Hand-over after my visit to a university lab that studies robots driven by living tissue. They want a soft, see-through crawling microrobot, pulled along by one whole feeding muscle (the I2) of a sea slug. We make it to order. They expect to use about twenty a year as test pieces, mid-priced for laboratory ware.

The lab dissects the muscle and fits it by hand under a microscope, with tweezers and tissue glue. It is Y-shaped. The stem is about 15 mm long and 1.2 mm thick, and its end can be spread flat. The two branches are about 16 mm long and end in pale strands 0.7 mm wide and 0.55 mm thick. Held at full length it pulls 58.5 mN. Free, it shortens by 12 ± 3 %, and after 7 % it still pulls 15 mN. It only pulls, so something must stretch it again after each contraction. Lengths vary between animals, so the fit must be adjustable.

What they ask for:
- At least 4 mm a minute, straight ahead, at ten contractions a minute. No steering, no payload.
- It runs on the bottom of a smooth dish, which grips equally in both directions.
- It stays within 45 mm long and 35 mm wide in every pose, because the field that triggers the muscle is even only over that patch.
- It stays covered by 12 mm of saline.
- No more than half a gram, muscle included.
- No wire or battery on board. Their stimulator and electrodes do the triggering.
- A camera above must see the muscle working.
- Nothing may leach out that harms living tissue. No product standard applies.

Our shop has the usual spread: mills and lathes, laser cutting, sheet work, printers for filament, nylon and hard resin, an oven, and a bench for casting and moulding plastics and rubber. Outside suppliers do castings, springs, fine turned parts and coatings.

**Design reasoning**

**What the muscle has to spare**

The muscle is the only source of work, so I start there. Stretched between an anchor at the tail and two points near the front, it has about 12.2 mm of free stem and 9.6 mm of branch in line, 21.8 mm in all. A weak animal that shortens by 9 % gives 2.0 mm. I plan on 1.6 mm at the fork, which is 7.3 %, just past the 7 % where 15 mN is left.

At ten contractions a minute, 4 mm a minute means a net gain of 0.4 mm a stroke. Force at the floor is no problem. About 0.3 g of rubber at 1.15 g/cm³ keeps 11 % of its weight in saline, so the whole robot presses on the dish with a third of a millinewton. Grip is the problem.

I weigh two layouts. An inchworm body, with the muscle stretched from foot to foot, can gain at most the muscle's own 1.6 mm, and has no use for the second branch. Two arms, one to a branch, work as levers. Each branch takes hold 3.2 mm out from the arm's root, and the sole's rear edge stands 9.8 mm out. A 35° swing, from 30° forward to 5° backward, carries the sole 9.8 × (sin 30° + sin 5°) = 5.8 mm. I take the arms, because slip on a smooth floor will eat much of any stroke.

The muscle runs under the body, so the hub stands about 6 mm off the floor and the body slopes down to the tail. A solid body of 5 × 6 × 31 mm would weigh 1.1 g. Instead a back that thins rearward from about 2.7 to 1.2 mm roofs the front of the muscle's channel, and two flanks 1.2 mm wide run along its sides, with 0.3 mm clear of the stem. They end as a forked tail. Each arm is an elliptic leaf of 12.8 × 4.9 mm, 0.65 mm thick at the rim and 0.95 mm at the middle.

**A hinge that 15 mN can bend**

Pins would need clearances and separate return springs at a size where both are troublesome. I let the arm's root bend instead, so that it is hinge and return spring in one: an upright strip 2 mm high and 0.5 mm thick.

That settles the material. A hard printing resin, at some 2000 MPa, is 800 times as stiff as a soft rubber, and the arms would not visibly move. I choose clear silicone of 50 Shore A, about 2.5 MPa. It is soft, lets the camera see through, and is kind to tissue once cured and leached.

The lever from the root to the line of pull is 1.4 mm at rest and 2.7 mm at full swing. There, 15 mN in the stem puts 9.4 mN in each branch, or 0.026 N·mm at each root. The strip needs EIθ/L = 2.5 × 0.019 × 0.61 / L, so it must bend over at least 1.1 mm. The clear gap between hub and leaf is only about 0.5 mm at mid-height, and I count on the bending to run on into the soft hub and leaf. My estimate for the full swing is 12 mN in the stem, or 14 mN if the rubber comes out at 3 MPa, and the frame's own give takes about 0.1 mm of stroke on top of the 1.6 mm. The muscle then shortens by 1.7 / 21.8 = 7.8 %, where a straight line from 15 mN at 7 % to none at 12 % leaves 12.6 mN: barely enough, and too little at 3 MPa. The strip must be made thinner or longer. The force for the full swing is the first thing to test.

The margin is thin. Stiffness goes with the cube of thickness: a root of 0.55 mm asks 12 × 1.33 = 16 mN and stops short of 35°, and one of 0.7 mm asks 33 mN. Roots must be measured optically, since calipers would squeeze them.

**Grip on a floor that favours neither direction**

On smooth glass, rigid teeth hold no better one way than the other. What I can change is which feet carry the weight. Two round fins, 0.5 mm thick and 6.2 mm long, hang under the flanks with their toes trailing, raked 40° off upright. Their toes reach 0.5 mm below the line from the soles to two smooth heels under the tail.

When the robot is pushed back, friction and weight together act almost along the fin (exactly so at a friction of tan 40° = 0.84). The fins stand, lift the heels and carry about two thirds of the weight with the arms forward, somewhat less with them back. The soles then slip ahead. When it is dragged forward, friction adds to the bending. A fin gives 3EI/L³, about 0.1 mN a mm. With 0.11 mN on it and a friction of 0.6, its toe rises by 0.8 mm, more than the 0.5 mm needed. The heels land far behind. The soles' share of the weight grows as the arms come back, just past half by my estimate, and then they hold; early in the stroke they may slip. A fin 0.6 mm thick would be twice as stiff and rise by only 0.4 mm, so at that friction the heels would not land.

Each sole is a small ski of 3.5 mm radius with a sharp rear edge. It rides forward over grit and bites backward.

**Holding wet tissue in slippery rubber**

Glue sticks to the muscle but hardly to silicone, so the frame grips the tissue and glue only gives the tissue shape. The stem's end is spread and stiffened into a pad, 1.9 mm wide and 0.65 mm thick. It is pressed up from below into a keyhole in the web that bridges the tail. Two shoulders, each 0.4 mm wide, take the peak pull: 0.0585 N / (2 × 0.4 × 0.65 mm²) = 0.11 MPa. The slot is 1.1 mm wide for a 1.2 mm stem. That pinch is smaller than the scatter of a moulding, so barbs narrow the way out to 0.7 mm.

Each pale strand goes into a hook on the back of its arm. The slot is 0.5 mm deep for a strand of 0.55 mm, and a barb closes its mouth to 0.3 mm. The strand can be drawn through until the arm just stirs, which takes up the difference between animals. A bead of tissue glue against the hook's outer face then fixes the length and bears the pull. Neither hold is shown yet: it needs a pull test, at 58.5 mN on the stem and 36 mN on each strand.

**From mould to bath**

The frame is one piece, pressed in a two-part mould that is shut under vacuum, since air would otherwise stay in the fins. The mould opens upright and parts along the body's widest line and through the middle plane of each arm. The arms' leaves lean back by 15°, which gives their faces draft. Hooks, barbs and raked fins are undercut, but rubber this soft peels out. A flexible print would suit twenty a year better on cost, but our resin printers run hard resin only. The hub's brow and the faceted studs on the arms and the left prong are moulded in as well.

After trimming, the frame is post-cured, measured, and soaked in water and then in saline. The lab lays it on its back, presses in the pad, hooks and adjusts both strands, sets the beads and puts the robot straight into the bath. Bubbles must be brushed off, as they take weight off the feet. We fit no bought parts or cables: the muscle comes from the lab, feeds on the bath and answers to the field. I plan no repair. A spent muscle would have to come out past the barbs, and whether the frame survives that is to be tested.

**Check against the request**

- Length 45 mm: met, about 38 mm at rest and less with the arms back.
- Width 35 mm: met. It is 25 mm at rest and about 29 mm late in the swing, when the arms point straight out.
- Covered by 12 mm of saline: met, at 9 mm high. The arms' twist may lift the hub by another 0.5 mm.
- Half a gram: 0.4 g by estimate, to be weighed.
- 4 mm a minute, straight ahead: to be tested. I estimate 2.6 to 3 mm for a full stroke on a smooth dish, against the 0.4 mm needed. Fins that reach 0.2 mm less would cut that to about 0.7 mm.
- Muscle returned after each contraction: to be tested, with the roots as the only springs. Their pull fades to nothing near rest, so the last of the return has to be calculated against the limp muscle.
- Adjustable fit: met for muscles up to about 4 mm shorter than drawn, by drawing the strands through the hooks. The lab must tell us the real spread.
- No wire or battery: met.
- Muscle in view: met. The rubber is clear, and the rear of the stem lies open from above.
- Harmless to tissue: to be tested after the soak.
- Mid price: not costed, which must happen before the mould is cut. The mould, spread over so few frames, will weigh most.

Besides the strip, two weak spots remain. A muscle that shortens by only 9 % will have less than 15 mN left at 7 % (some 8 mN, scaled in proportion), and won't reach the full swing. What a shorter swing gains must be worked out. And if a strand pulls from the rear edge of its hook's inner face, 1.6 mm of stroke turns the arm by only about 30°, and the full 35° takes about 1.9 mm. The hook must then sit some 0.5 mm nearer the root.

design.py (build123d, millimetres) builds the pieces and their assembly, and ends with product, the parts list, where each made piece names the folder of its shop programs. Its other words: bodies: what moves as one, the first standing still; joins: how the copies of a body hold; joints: a tree, each at 0 in the pose drawn; loops: pins that close a linkage; cables: drawn only; order: each copy with the way it comes from, and how far; show: about six seconds of the product at work; limbs: a latch, tab or flap that bends as part of its piece; yearly: how many are made in a year; spec: the ratings, loads, sizes and flows of such a product; drives: what moves each axis; tools: tool points with their payload.

FILE: design.py
"""Sea-slug biohybrid crawler: one soft rubber frame, and one living Y-shaped muscle that swings both of its arms.

It crawls toward -y. The origin lies on the floor under the face of the hub. Seen from the front, side 1 (+x) is right and side -1 is left.
"""
import math

from build123d import *

LENGTH, SPAN, HEIGHT = 38, 25, 9

# ---- Frame: clear silicone. Flexures and fins are sized for its hardness +- 5, that is for a modulus of 2 to 3 MPa.
MATERIAL, SHORE_A, MODULUS = "silicone", 50, 2.5

# ---- Body. Rows along y: (y, middle in x, width, underside, top)
HUB_ROWS = [(0.3, 0, 4.7, 6.0, 8.5), (1.3, 0, 4.8, 5.8, 8.4), (2.4, 0, 4.6, 5.6, 8.1), (3.6, 0, 4.0, 5.5, 7.5)]
HUB_EDGE = 0.3  # radius round the hub's face
BROW, BROW_LENGTH, BROW_D = (0, 1.2, 8.2), 3.4, 1.5  # ridge across the top of the hub
BROW_STEPS = (-0.98, -0.85, -0.5, 0, 0.5, 0.85, 0.98)  # its round sections, as shares of its half length
BACK_ROWS = [  # roofs the muscle's channel
    (1.4, 0, 3.6, 6.0, 8.3),
    (4.2, 0, 3.7, 5.3, 8.0),
    (7, 0, 3.6, 4.7, 7.2),
    (9.8, 0, 3.3, 4.3, 6.3),
    (12.6, 0, 2.7, 3.9, 5.1),
]
FLANK_ROWS = [  # runs down from the hub to a smooth heel under the web, and ends as a prong of the tail
    (2, 1.5, 1.2, 6.0, 7.3),
    (5, 1.5, 1.3, 5.3, 6.9),
    (8, 1.55, 1.2, 4.6, 6.2),
    (11, 1.55, 1.2, 3.4, 5.3),
    (14, 1.55, 1.2, 2.0, 4.4),
    (17, 1.55, 1.2, 1.3, 3.6),
    (20, 1.45, 1.2, 1.0, 3.0),
    (23, 1.4, 1.1, 0.9, 2.6),
    (26, 1.6, 1.0, 1.3, 2.5),
    (28.6, 1.85, 0.9, 1.6, 2.6),
    (31.2, 2.1, 0.8, 1.9, 2.7),
]
DOME, ARCH, OVAL = (2.5, 4, 0.35), (1.8, 4, 0.25), (2.5, 2.5, 0.5)  # sections: (fullness above, fullness below, height of the widest line)
TAIL_EDGE = 0.25  # radius on the prongs' tips, the end of the back and the web
# The web bridges the prongs and anchors the muscle. Its sizes count from the anchor, along and square to the stem.
WEB_FRONT, WEB_REAR, WEB_WIDTH, WEB_UNDER, WEB_OVER = 2, 3, 2.6, 0.9, 0.5
CROTCH, CROTCH_D = 2.2, 2.2  # where the web's hollow rear edge lies, and how it blends into the prongs
PINCH, LEAD_IN = 0.05, 0.3  # what a jaw squeezes the tissue by, and the chamfer at its mouth
JAW_BARB, JAW_SEAT = 0.2, 0.3  # a barb on each of the web's jaws closes under the stem, from this depth below its axis
PRONG_KNOBS = [((-2.6, 29.2, 2.3), 0.8, 0.9, -90), ((-1.3, 24.6, 2.4), 0.9, 0.9, 20)]  # on the left prong: (middle, across, high, lean)

# ---- One-way feet. In saline the robot weighs 0.33 mN. All feet have the same friction, so those that carry more will hold.
# Two raked fins, 5 behind the centre of mass, reach 0.5 below the line from the soles to the heels. Dragged forward they fold:
# the rear sinks onto the heels, and the soles hold. Pushed back they stand up and lift the heels: they then carry two thirds
# of the weight, and the soles slip ahead. On a smooth dish, at a friction of 0.6 to 1.4, a full stroke gains 2.6 to 3,
# and 0.7 if the fins reach 0.2 less
FIN_X, FIN_TOE, FIN_RAKE = 1.55, 11.6, 40  # under each flank: x, y on the floor, degrees off upright
FIN_LENGTH, FIN_D = 6.2, 0.5  # a round whisker that gives 0.08 mN a mm at its toe
FIN_ROOT, FIN_ROOT_D = 0.8, 0.8  # its root flares into the flank
FIN_KNEE, FIN_FOLD = 3.5, 12
# A sole behind each arm's tip is a ski with a sharp rear edge. It rides forward over grit of 0.1 at under 15 degrees, through
# all 13 degrees of the arm's twist, and bites backward
SOLE_S, SOLE_AHEAD, SOLE_WIDTH = 9.8, 0.2, 0.9  # its rear edge: along the arm from the root, and square to that
SOLE_RADIUS, SOLE_ARC, SOLE_EDGE, SOLE_HIGH = 3.5, (3, 29), 0.5, 1.2  # slopes at its rear and front, heights there

# ---- Arms. On an arm, s runs outward from the root and w upward.
ROOT = Vector(2.6, 0.7, 6.8)  # middle of the right arm's flexure
SWEEP, LEAN = 30, 15  # degrees: the arm reaches forward, and its top leans back
SWING = 35  # degrees, backward from rest
PADDLE_LENGTH, PADDLE_WIDTH, PADDLE_MIDDLE, PADDLE_DIP = 12.8, 4.9, (5.9, -2.9), 29
PADDLE_RIM, PADDLE_CROWN = 0.65, 0.3  # thickness at the rim, and what the front bulges beyond it
PADDLE_RIM_ARC = 160  # degrees from the flat back round to the crown
FLEXURE_THICK, FLEXURE_HIGH = 0.5, 2.0  # hinge and return spring: the full swing takes 12 mN in the stem, 14 at 3 MPa
FLEXURE_FROM, FLEXURE_TO = -0.9, 1.2  # s, from inside the hub to inside the paddle
# A hook on the back of each arm, open downward, locates the muscle's end, pinches it and keeps it from peeling
HOOK_S, HOOK_W, HOOK_WIDTH = 3.7, -2.4, 0.8  # its inner face, the middle of its slot, and its size along s
HOOK_WALL, HOOK_BARB = 0.7, 0.2
STUDS = {  # faceted knobs and stumps: (s, w, stand-off toward the front, across, high, lean outward)
    1: [
        (1.3, 1.1, 0, 1.0, 1.1, 45),
        (2.8, 1.0, 0, 1.3, 1.3, 0),
        (4.5, 0.7, 0, 1.4, 1.3, 10),
        (6.4, -0.4, 0, 1.4, 1.2, 25),
        (8.2, -1.6, 0.1, 1.1, 0.9, 40),
        (10.3, -3.1, 0, 1.2, 1.3, 15),
        (10.5, -4.5, 0.5, 1.2, 1.1, 20),
        (11.6, -5.0, 0.1, 0.9, 1.0, 80),
        (9.5, -5.7, 0.4, 0.6, 1.2, 90),
    ],
    -1: [
        (1.2, 0.6, 0, 1.3, 0.7, 0),
        (2.8, 1.3, 0, 1.3, 1.6, 20),
        (4.3, 0.6, 0, 1.2, 1.2, 25),
        (6.3, -0.6, 0, 1.0, 0.6, 30),
        (7.8, -1.4, 0, 1.2, 0.6, 40),
        (9.1, -2.4, 0, 1.0, 0.6, 45),
        (11.1, -4.1, 0.1, 1.1, 1.2, 55),
    ],
}
STUD_SIDES, STUD_FOOT = 6, 0.3  # a stud's facets, and how deep its foot is rooted
STUD_ROWS = [(-0.5, 0.6), (-0.25, 1), (0.2, 1), (0.45, 0.6)]  # (share of its height from the middle, share of its width)

# ---- Muscle: the whole I2 of Aplysia californica, which pulls with 58.5 mN and shortens by 12 +- 3 % when free.
PEAK_FORCE, STROKE_FORCE = 0.0585, 0.015  # N: at full length, and what is left of it at the end of the stroke
STROKE = 1.6  # of the fork, for the arms' full swing; the give of the frame takes 0.1 more
STROKE_SECONDS, RETURN_SECONDS = 1, 2
FORK, ANCHOR = Vector(0, 7, 3.2), Vector(0, 21.2, 2.15)  # ends of the stem
STEM_END_D = 1.2  # between the prongs
STEM_ROWS = [(4, 1.2), (7, 1.25), (9.5, 1.2), (11.5, 1.1)]  # (from the anchor, diameter), 0.3 clear of the flanks
# The stem's end is spread flat and stiffened with tissue glue. It lies under the web's roof, and its peak pull
# presses on the keyhole's two shoulders with 0.1 MPa
PAD_FRONT, PAD_REAR, PAD_WIDTH, PAD_THICK, PAD_CORNER = 1.2, 0.9, 1.9, 0.65, 0.2
NECK_D, NECK_LENGTH = 0.8, 4.2  # between fork and belly; it draws into the belly as the muscle shortens
FORK_D, FORK_LEG, FORK_LEG_D = 1.1, 0.8, 1.0  # the crotch and its two legs
FORK_LAP, FORK_MOUTH_D, FORK_LIP = 0.3, 0.85, 0.03  # where a leg runs out over its branch
BRANCH_END_D = 0.7
BRANCH_ROWS = {1: [(0.3, 1.4), (0.6, 1.2), (0.85, 0.85)], -1: [(0.3, 1.05), (0.6, 0.8), (0.85, 0.7)]}  # (share of its length, diameter)
END_PATHS = {  # the pale ends on the arms' backs: (s, w), from the hook on; the left one turns down 0.5 later, past its hook
    1: [(5.1, HOOK_W), (6.5, -1.9), (5.8, -4.5), (6.4, -5.2)],
    -1: [(4.9, HOOK_W), (4.6, -4.7), (6.0, -4.7), (7.2, -4.4)],
}
END_WIDTH, END_THICK, END_BEND = 0.7, 0.55, 0.45  # thickness
END_HEAD_D, END_HEAD_OFF, END_MOUTH_D = 1.0, 0.4, 1.5  # where a branch runs into its end, how far off the arm, and its room to bend
BEAD_D, BEAD_LONG = 1.2, 0.9  # tissue glue, set on each end against its hook once the slack is drawn through
PLAY = 0.02  # between the lengths of the muscle

UP = Vector(0, 0, 1)
PULL = (ANCHOR - FORK).normalized()
STANDING = (Align.CENTER, Align.CENTER, Align.MIN)
SIDES = {1: "right", -1: "left"}
END_HEAD = (HOOK_S - END_HEAD_D / 2, HOOK_W)
FIN_WAY = UP.rotate(Axis.X, FIN_RAKE)  # from a fin's toe to its root
KNEE = Vector(FIN_X, FIN_TOE, 0) + FIN_WAY * FIN_KNEE


def sided(v, side):
    """A point or direction of the right side, or its twin on the left."""
    return Vector(side * v.X, v.Y, v.Z)


def along(start, end):
    """The place of a piece whose z runs from start to end, with its x level."""
    return Plane(start, x_dir=UP.cross(end - start), z_dir=end - start).location


def arm_plane(side):
    """The middle plane of an arm: x is s, y is w; z points forward on the right arm and backward on the left."""
    out = Vector(1, 0, 0).rotate(Axis.Z, -SWEEP)
    rise = UP.rotate(Axis((0, 0, 0), out), -LEAN)
    return Plane(sided(ROOT, side), x_dir=sided(out, side), z_dir=sided(out, side).cross(sided(rise, side)))


def branch_line(side):
    """Where a branch leaves the fork, and where it reaches its arm."""
    tip = arm_plane(side).from_local_coords((*END_HEAD, -side * (PADDLE_RIM / 2 + END_HEAD_OFF)))
    return FORK + (tip - FORK).normalized() * FORK_LEG, tip


def sections(rows, form, count=16):
    """Rounded sections across y, one for each row. A fullness of 2 is an ellipse, 4 is nearly square."""
    above, below, widest = form
    faces = []
    for y, x, width, low, top in rows:
        mid, points = low + widest * (top - low), []
        for k in range(count):
            c, s = math.cos(k * math.tau / count), math.sin(k * math.tau / count)
            power, high = (above, top - mid) if s > 0 else (below, mid - low)
            r = (abs(c) ** power + abs(s) ** power) ** (-1 / power)
            points.append((x + r * c * width / 2, y, mid + r * s * high))
        faces.append(Face(Wire([Edge.make_spline(points, periodic=True, parameters=list(range(count + 1)))])))
    return faces


def rounded(row, radius):
    """Rows that close an end with a round edge; a negative radius closes it toward -y."""
    y, x, width, low, top = row
    steps = [(radius * math.sin(a), abs(radius) * (1 - math.cos(a))) for a in map(math.radians, (0, 25, 50, 75))]
    return [(y + on, x, width - 2 * inset, low + inset, top - inset) for on, inset in steps]


def stud(across, high):
    """A faceted knob along z, with its middle at the origin."""
    with BuildPart() as knob:
        for k, (level, width) in enumerate(STUD_ROWS):
            with BuildSketch(Plane.XY.offset(level * high - (STUD_FOOT if k == 0 else 0))):
                RegularPolygon(width * across / 2, STUD_SIDES, major_radius=False)
        loft(ruled=True)
    return knob.part


def paddle():
    """An elliptic leaf along x, with a flat back, a round rim and a crowned front toward +z."""
    r, flat = PADDLE_RIM / 2, (PADDLE_WIDTH - PADDLE_RIM) / 2
    with BuildPart() as leaf:
        with BuildSketch(Plane.YZ):
            with BuildLine():
                back = Line((0, -r), (flat, -r))
                rim = JernArc(back @ 1, back % 1, r, PADDLE_RIM_ARC)
                crown = Spline(rim @ 1, (0, r + PADDLE_CROWN), tangents=(rim % 1, (-1, 0)))
                Line(crown @ 1, back @ 0)
            make_face()
        revolve(axis=Axis.Z)
        scale(by=(PADDLE_LENGTH / PADDLE_WIDTH, 1, 1))
    return leaf.part


def hook():
    """The right arm's hook, in that arm's plane. Its section is drawn along w and off the paddle's back."""
    half, gap = END_WIDTH / 2, END_THICK - PINCH
    out, mouth = gap + HOOK_WALL, -half - HOOK_BARB - LEAD_IN
    with BuildPart() as claw:
        with BuildSketch(Plane((HOOK_S + HOOK_WIDTH, HOOK_W, -PADDLE_RIM / 2), x_dir=(0, 1, 0), z_dir=(-1, 0, 0))) as section:
            Polygon(
                (half, gap), (half, -PADDLE_RIM / 2), (half + 2 * HOOK_WALL, -PADDLE_RIM / 2), (half + HOOK_WALL, out), (mouth, out),
                (mouth, gap - HOOK_BARB + LEAD_IN), (mouth + LEAD_IN, gap - HOOK_BARB), (-half, gap - HOOK_BARB), (HOOK_BARB - half, gap),
                align=None,
            )
            fillet(section.vertices().group_by(Axis.Y)[-1], LEAD_IN)
        extrude(amount=HOOK_WIDTH)
    return claw.part


def sole():
    """The right arm's sole. Its section is drawn forward and up from its rear edge, which lies on the floor."""
    out = arm_plane(1).x_dir
    forward = out.cross(UP)
    edge = Vector(ROOT.X, ROOT.Y) + out * SOLE_S + forward * SOLE_AHEAD
    with BuildPart() as ski:
        with BuildSketch(Plane(edge, x_dir=forward, z_dir=-out)):
            with BuildLine():
                run = JernArc((0, 0), Vector(1, 0).rotate(Axis.Z, SOLE_ARC[0]), SOLE_RADIUS, SOLE_ARC[1] - SOLE_ARC[0])
                Polyline(run @ 1, ((run @ 1).X - PADDLE_RIM / 2, SOLE_HIGH), (0, SOLE_EDGE), (0, 0))
            make_face()
        extrude(amount=SOLE_WIDTH / 2, both=True)
    return ski.part


def fin():
    """The right fin, cut off at the floor, which leaves its toe a sharp rear edge."""
    toe = Plane((FIN_X, FIN_TOE, 0), x_dir=(1, 0, 0), z_dir=FIN_WAY)
    with BuildPart() as whisker:
        with BuildSketch(toe.offset(-FIN_D)):
            Circle(FIN_D / 2)
        extrude(amount=FIN_D + FIN_LENGTH)
        with Locations(toe.offset(FIN_LENGTH)):
            Cone(FIN_D / 2, FIN_ROOT_D / 2, FIN_ROOT, align=STANDING)
        split(bisect_by=Plane.XY)
    return whisker.part


def web():
    """The bridge between the prongs, placed like the stem: z runs forward from the anchor, y upward."""
    with BuildPart() as bridge:
        with BuildSketch(Plane.YZ):
            with Locations(((WEB_OVER - WEB_UNDER) / 2, (WEB_FRONT - WEB_REAR) / 2)):
                RectangleRounded(WEB_OVER + WEB_UNDER, WEB_FRONT + WEB_REAR, TAIL_EDGE)
        extrude(amount=WEB_WIDTH / 2, both=True)
        with BuildSketch(Plane.XZ):
            with Locations((0, -CROTCH - CROTCH_D / 2)):
                Circle(CROTCH_D / 2)
        extrude(amount=WEB_WIDTH, both=True, mode=Mode.SUBTRACT)
    return bridge.part


def anchor_room():
    """The keyhole in the web, placed like the stem: a slot between barbed jaws, and a pocket for the pad from below, both with a lead-in."""
    slot = STEM_END_D - 2 * PINCH
    throat = slot / 2 - JAW_BARB
    jaw = [(slot / 2, 0), (slot / 2, -JAW_SEAT), (throat, -JAW_SEAT - JAW_BARB), (throat, LEAD_IN - WEB_UNDER), (throat + 2 * LEAD_IN, -LEAD_IN - WEB_UNDER)]
    with BuildPart() as room:
        with BuildSketch(Plane.XZ):
            with Locations((0, WEB_FRONT)):
                SlotCenterToCenter(2 * WEB_FRONT, slot, rotation=90)
        extrude(amount=-2 * WEB_UNDER)
        with BuildSketch(Plane.XY.offset(PAD_FRONT / 2)):
            Polygon(*((-x, y) for x, y in jaw), *reversed(jaw), align=None)
        extrude(amount=WEB_FRONT)
        # The pocket's lead-in runs out through the heels
        for depth, flare in ((0, 0), (WEB_UNDER - LEAD_IN, 0), (WEB_UNDER + 3 * LEAD_IN, 2 * LEAD_IN)):
            with BuildSketch(Plane.XZ.offset(depth)):
                with Locations((0, (PAD_FRONT - PAD_REAR) / 2)):
                    RectangleRounded(PAD_WIDTH + 2 * flare, PAD_FRONT + PAD_REAR + 2 * flare, PAD_CORNER + flare)
        loft(ruled=True)
    return room.part


def make_frame():
    """Hub, body, forked tail, fins and both arms, as one moulding."""
    right_paddle = arm_plane(1) * Pos(*PADDLE_MIDDLE) * Rot(0, 0, -PADDLE_DIP) * paddle()
    right_side = [right_paddle, arm_plane(1) * hook(), sole(), fin()]
    bridge, keyhole = along(ANCHOR, FORK) * web(), along(ANCHOR, FORK) * anchor_room()
    knobs = [Pos(middle) * Rot(0, lean, 0) * stud(across, high) for middle, across, high, lean in PRONG_KNOBS]
    for side in SIDES:
        for s, w, forward, across, high, lean in STUDS[side]:
            knobs.append(arm_plane(side) * Pos(s, w, side * forward) * Rot(0, 0, -lean) * Rot(-90, 0, 0) * stud(across, high))
    with BuildPart() as frame:
        # Flanks and prongs
        loft(sections(FLANK_ROWS, OVAL))
        loft(sections(rounded(FLANK_ROWS[-1], TAIL_EDGE), OVAL))
        mirror(about=Plane.YZ)
        # Hub and its brow
        loft(sections(HUB_ROWS, DOME))
        loft(sections(rounded(HUB_ROWS[0], -HUB_EDGE), DOME))
        for share in BROW_STEPS:
            with BuildSketch(Plane(BROW, x_dir=-UP, z_dir=(1, 0, 0)).offset(share * BROW_LENGTH / 2)):
                Circle(BROW_D / 2 * math.sqrt(1 - share ** 2))
        loft()
        # Back
        loft(sections(BACK_ROWS, ARCH))
        loft(sections(rounded(BACK_ROWS[-1], TAIL_EDGE), ARCH))
        # Web, with the keyhole for the end of the muscle's stem
        add(bridge)
        add(keyhole, mode=Mode.SUBTRACT)
        # On each side: an upright flexure, a paddle with its hook, sole and studs, and a fin
        for side in SIDES:
            with BuildSketch(Plane(sided(ROOT, side), x_dir=UP, z_dir=arm_plane(side).x_dir).offset(FLEXURE_FROM)):
                SlotOverall(FLEXURE_HIGH, FLEXURE_THICK)
            extrude(amount=FLEXURE_TO - FLEXURE_FROM)
        for feature in right_side:
            add(feature)
            mirror(feature, about=Plane.YZ)
        add(knobs)
    return frame.part


def make_muscle_stem():
    """The muscle's belly, along z from its flattened, anchored end."""
    outside = [(d / 2, z) for z, d in STEM_ROWS]
    r, bore, mouth = STEM_END_D / 2, NECK_D / 2 + PLAY, STEM_ROWS[-1][0]
    floor = (ANCHOR - FORK).length - NECK_LENGTH - STROKE - 2 * PLAY
    with BuildPart() as stem:
        with BuildSketch(Plane.XZ):
            with Locations((0, (PAD_FRONT - PAD_REAR) / 2)):
                RectangleRounded(PAD_WIDTH, PAD_FRONT + PAD_REAR, PAD_CORNER)
        extrude(amount=PAD_THICK)
        with BuildSketch(Plane.XZ):
            with BuildLine():
                CenterArc((0, 0), r, -90, 90)
                Line((r, 0), outside[0])
                Spline(outside)
                Polyline(outside[-1], (bore, mouth), (bore, floor), (0, floor), (0, -r))
            make_face()
        revolve(axis=Axis.Z)
    return stem.part


def make_muscle_fork():
    """The crotch of the Y, at the origin, with its neck toward the belly and a leg toward each arm."""
    with BuildPart() as fork:
        Sphere(FORK_D / 2)
        with BuildSketch(Plane((0, 0, 0), z_dir=PULL)):
            Circle(NECK_D / 2)
        extrude(amount=NECK_LENGTH)
        for side in SIDES:
            leg = branch_line(side)[0] - FORK
            with Locations(Plane((0, 0, 0), z_dir=leg)):
                Cylinder(FORK_LEG_D / 2, FORK_LEG, align=STANDING)
            with Locations(Plane(leg, z_dir=leg)):
                Cone(FORK_LEG_D / 2, FORK_MOUTH_D / 2 + FORK_LIP, FORK_LAP, align=STANDING)
                Sphere(BRANCH_END_D / 2 + PLAY, mode=Mode.SUBTRACT)
                Cone(BRANCH_END_D / 2, FORK_MOUTH_D / 2, FORK_LAP, align=STANDING, mode=Mode.SUBTRACT)
    return fork.part


def branch(side):
    """A spindle along z, from the fork's leg to the arm, round at both ends."""
    root, tip = branch_line(side)
    length, r = (tip - root).length, BRANCH_END_D / 2
    with BuildPart() as spindle:
        with BuildSketch(Plane.XZ):
            with BuildLine():
                CenterArc((0, 0), r, -90, 90)
                Spline((r, 0), *((d / 2, share * length) for share, d in BRANCH_ROWS[side]), (r, length), tangents=((0, 1), (0, 1)))
                CenterArc((0, length), r, 0, 90)
                Line((0, length + r), (0, -r))
            make_face()
        revolve(axis=Axis.Z)
    return spindle.part


def make_right_muscle_branch():
    return branch(1)


def make_left_muscle_branch():
    return branch(-1)


def pale_end(side):
    """A strand that runs through an arm's hook and lies with its flat side on the arm's back, drawn in that arm's plane."""
    plane, (root, tip) = arm_plane(side), branch_line(side)
    back, head = Plane.XY.offset(-side * PADDLE_RIM / 2), plane.to_local_coords(tip)
    at_half_swing = plane.to_local_coords(tip + (root - tip).rotate(Axis.Z, -side * SWING / 2)) - head
    with BuildPart() as bead:
        with Locations((HOOK_S + HOOK_WIDTH + BEAD_LONG - BEAD_D / 2, HOOK_W, head.Z)):
            Sphere(BEAD_D / 2)
        split(bisect_by=Plane.YZ.offset(HOOK_S + HOOK_WIDTH))
    with BuildPart() as end:
        with BuildSketch(back):
            with BuildLine():
                FilletPolyline(END_HEAD, *END_PATHS[side], radius=END_BEND)
                offset(amount=END_WIDTH / 2)
            make_face()
        extrude(amount=-side * END_THICK)
        fillet(end.faces().sort_by(Axis.Z)[0 if side > 0 else -1].edges(), END_THICK / 2)
        with Locations(head):
            Sphere(END_HEAD_D / 2)
        add(bead.part)
        split(bisect_by=back, keep=Keep.BOTTOM if side > 0 else Keep.TOP)
        with Locations(Plane(head, z_dir=at_half_swing)):
            Sphere(BRANCH_END_D / 2 + PLAY, mode=Mode.SUBTRACT)
            Cone(BRANCH_END_D / 2, END_MOUTH_D / 2, END_HEAD_D, align=STANDING, mode=Mode.SUBTRACT)
    return end.part


def make_right_muscle_end():
    return pale_end(1)


def make_left_muscle_end():
    return pale_end(-1)


if __name__ == "__main__":
    assembly = Compound(children=[
        Location((0, 0, 0)) * make_frame(),  # Frame-1
        along(ANCHOR, FORK) * make_muscle_stem(),  # Muscle stem-1
        Location(FORK) * make_muscle_fork(),  # Muscle fork-1
        along(*branch_line(1)) * make_right_muscle_branch(),  # Right muscle branch-1
        along(*branch_line(-1)) * make_left_muscle_branch(),  # Left muscle branch-1
        arm_plane(1).location * make_right_muscle_end(),  # Right muscle end-1
        arm_plane(-1).location * make_left_muscle_end(),  # Left muscle end-1
    ])

MUSCLE = "living I2 muscle of Aplysia californica, whole, Y-shaped, field-stimulated actuator 58.5 mN"
RED, PALE = "#8c3a2a rubber", "#c2bb8a rubber"
BRANCH_BEND = 40  # degrees that a branch may bend away from its hooked end
ARM_TIP = arm_plane(1).from_local_coords(Vector(PADDLE_MIDDLE) + Vector(PADDLE_LENGTH / 2, 0).rotate(Axis.Z, -PADDLE_DIP))

product = {
    "name": "Sea-slug biohybrid crawler",
    "yearly": 20,  # an estimate: a laboratory's test articles
    "pieces": {
        "Frame": {"folder": "frame", "material": MATERIAL, "finish": "clear"},
        "Muscle stem": {"bought": MUSCLE, "finish": RED, "grams": 0.013},
        "Muscle fork": {"bought": MUSCLE, "finish": RED, "grams": 0.004},
        "Right muscle branch": {"bought": MUSCLE, "finish": RED, "grams": 0.009},
        "Left muscle branch": {"bought": MUSCLE, "finish": RED, "grams": 0.006},
        "Right muscle end": {"bought": MUSCLE, "finish": PALE, "grams": 0.002},
        "Left muscle end": {"bought": MUSCLE, "finish": PALE, "grams": 0.002},
    },
    "bodies": {
        "body": ["Frame-1", "Muscle stem-1"],
        "fork": ["Muscle fork-1"],
        "right branch": ["Right muscle branch-1"],
        "left branch": ["Left muscle branch-1"],
    },
    # Glue sticks to the tissue but hardly to silicone, so the frame grips the muscle: the web's jaws pinch the stem and each hook
    # pinches an end, all behind barbs, while the pad and the two beads of glue bear the pull on shoulders
    "joins": [["Muscle stem-1", "Frame-1", "clamp"], ["Right muscle end-1", "Frame-1", "clamp"], ["Left muscle end-1", "Frame-1", "clamp"]],
    # A branch pulls below its arm's root, so the arm also twists: it turns about a line some 30 degrees off upright,
    # and lifts the hub by 0.5 while its tip stays on the floor. An upright hinge gives the tip that level path
    "limbs": [
        {"name": "right arm", "of": "Frame-1", "box": [[ROOT.X, -SPAN, -HEIGHT], [SPAN, FORK.Y, 2 * HEIGHT]],
         "at": ROOT, "axis": UP, "range": [0, SWING], "with": ["Right muscle end-1"]},
        {"name": "left arm", "of": "Frame-1", "box": [[-SPAN, -SPAN, -HEIGHT], [-ROOT.X, FORK.Y, 2 * HEIGHT]],
         "at": sided(ROOT, -1), "axis": -UP, "range": [0, SWING], "with": ["Left muscle end-1"]},
        *({"name": f"{name} fin", "of": "Frame-1", "at": sided(KNEE, side), "axis": [1, 0, 0], "range": [0, FIN_FOLD],
           "box": [[side * FIN_X - FIN_D, KNEE.Y - FIN_D, -FIN_D], [side * FIN_X + FIN_D, FIN_TOE + FIN_D, KNEE.Z]]} for side, name in SIDES.items()),
    ],
    "joints": [
        {"name": "muscle", "type": "slide", "on": "body", "moves": "fork", "at": FORK, "axis": PULL, "range": [0, STROKE]},
        *({"name": f"{name} branch", "type": "ball", "on": f"{name} arm", "moves": f"{name} branch", "at": branch_line(side)[1],
           "axis": branch_line(side)[1] - FORK, "range": [-BRANCH_BEND, BRANCH_BEND]} for side, name in SIDES.items()),
    ],
    # The branches tie both arms to the fork, so one contraction swings both; they grow out of it, with no joint
    "loops": [{"between": [f"{name} branch", "fork"], "type": "ball", "at": branch_line(side)[0], "axis": UP} for side, name in SIDES.items()],
    # The muscle only pulls, and holds no set place; the flexures stretch it again
    "drives": [{"joint": "muscle", "by": ["Muscle stem-1", "Muscle fork-1"], "rated": STROKE_FORCE, "peak": PEAK_FORCE, "speed": STROKE / STROKE_SECONDS}],
    # The arms' tips do the work; the robot has no rated payload, and carries none.
    "tools": [{"on": "Frame-1", "at": sided(ARM_TIP, side), "payload_kg": 0} for side, name in SIDES.items()],
    # Supply: no rail, cell, board, sensor or wire is on board. The muscle lives on the glucose of the saline bath.
    # Command: the field between two electrodes in the bath, from the laboratory's stimulator (two-phase pulses, 20 Hz, trains of 1 to 3 s)
    # Stop: the stimulator's output switch; the muscle relaxes and the arms return.
    "cables": [],
    # The limp muscle is pressed in from below: first its pad, up to the web's roof, with the stem past the jaws' barbs, then each end
    # into its hook. The ends are drawn through until the arms just stir, which sets the length of each branch; then the beads are put on,
    # and the idle tails laid flat
    "order": [
        {"put": ["Frame-1"]},
        {"put": ["Muscle stem-1", "Muscle fork-1", "Right muscle branch-1", "Left muscle branch-1", "Right muscle end-1", "Left muscle end-1"],
         "from": [0, 0, -1], "travel": 10},
    ],
    "show": [
        {"move": {"muscle": STROKE, "right fin": FIN_FOLD, "left fin": FIN_FOLD}, "seconds": STROKE_SECONDS},
        {"move": {"muscle": 0, "right fin": 0, "left fin": 0}, "seconds": RETURN_SECONDS},
    ] * 2,
    "spec": {
        "size": [LENGTH, SPAN, None],
        "grams": 0.4,
        "work": [{"drive": "muscle", "by": "motor", "out": f"{name} arm", "travel": SWING, "rated": STROKE_FORCE} for name in SIDES.values()],
    },
}
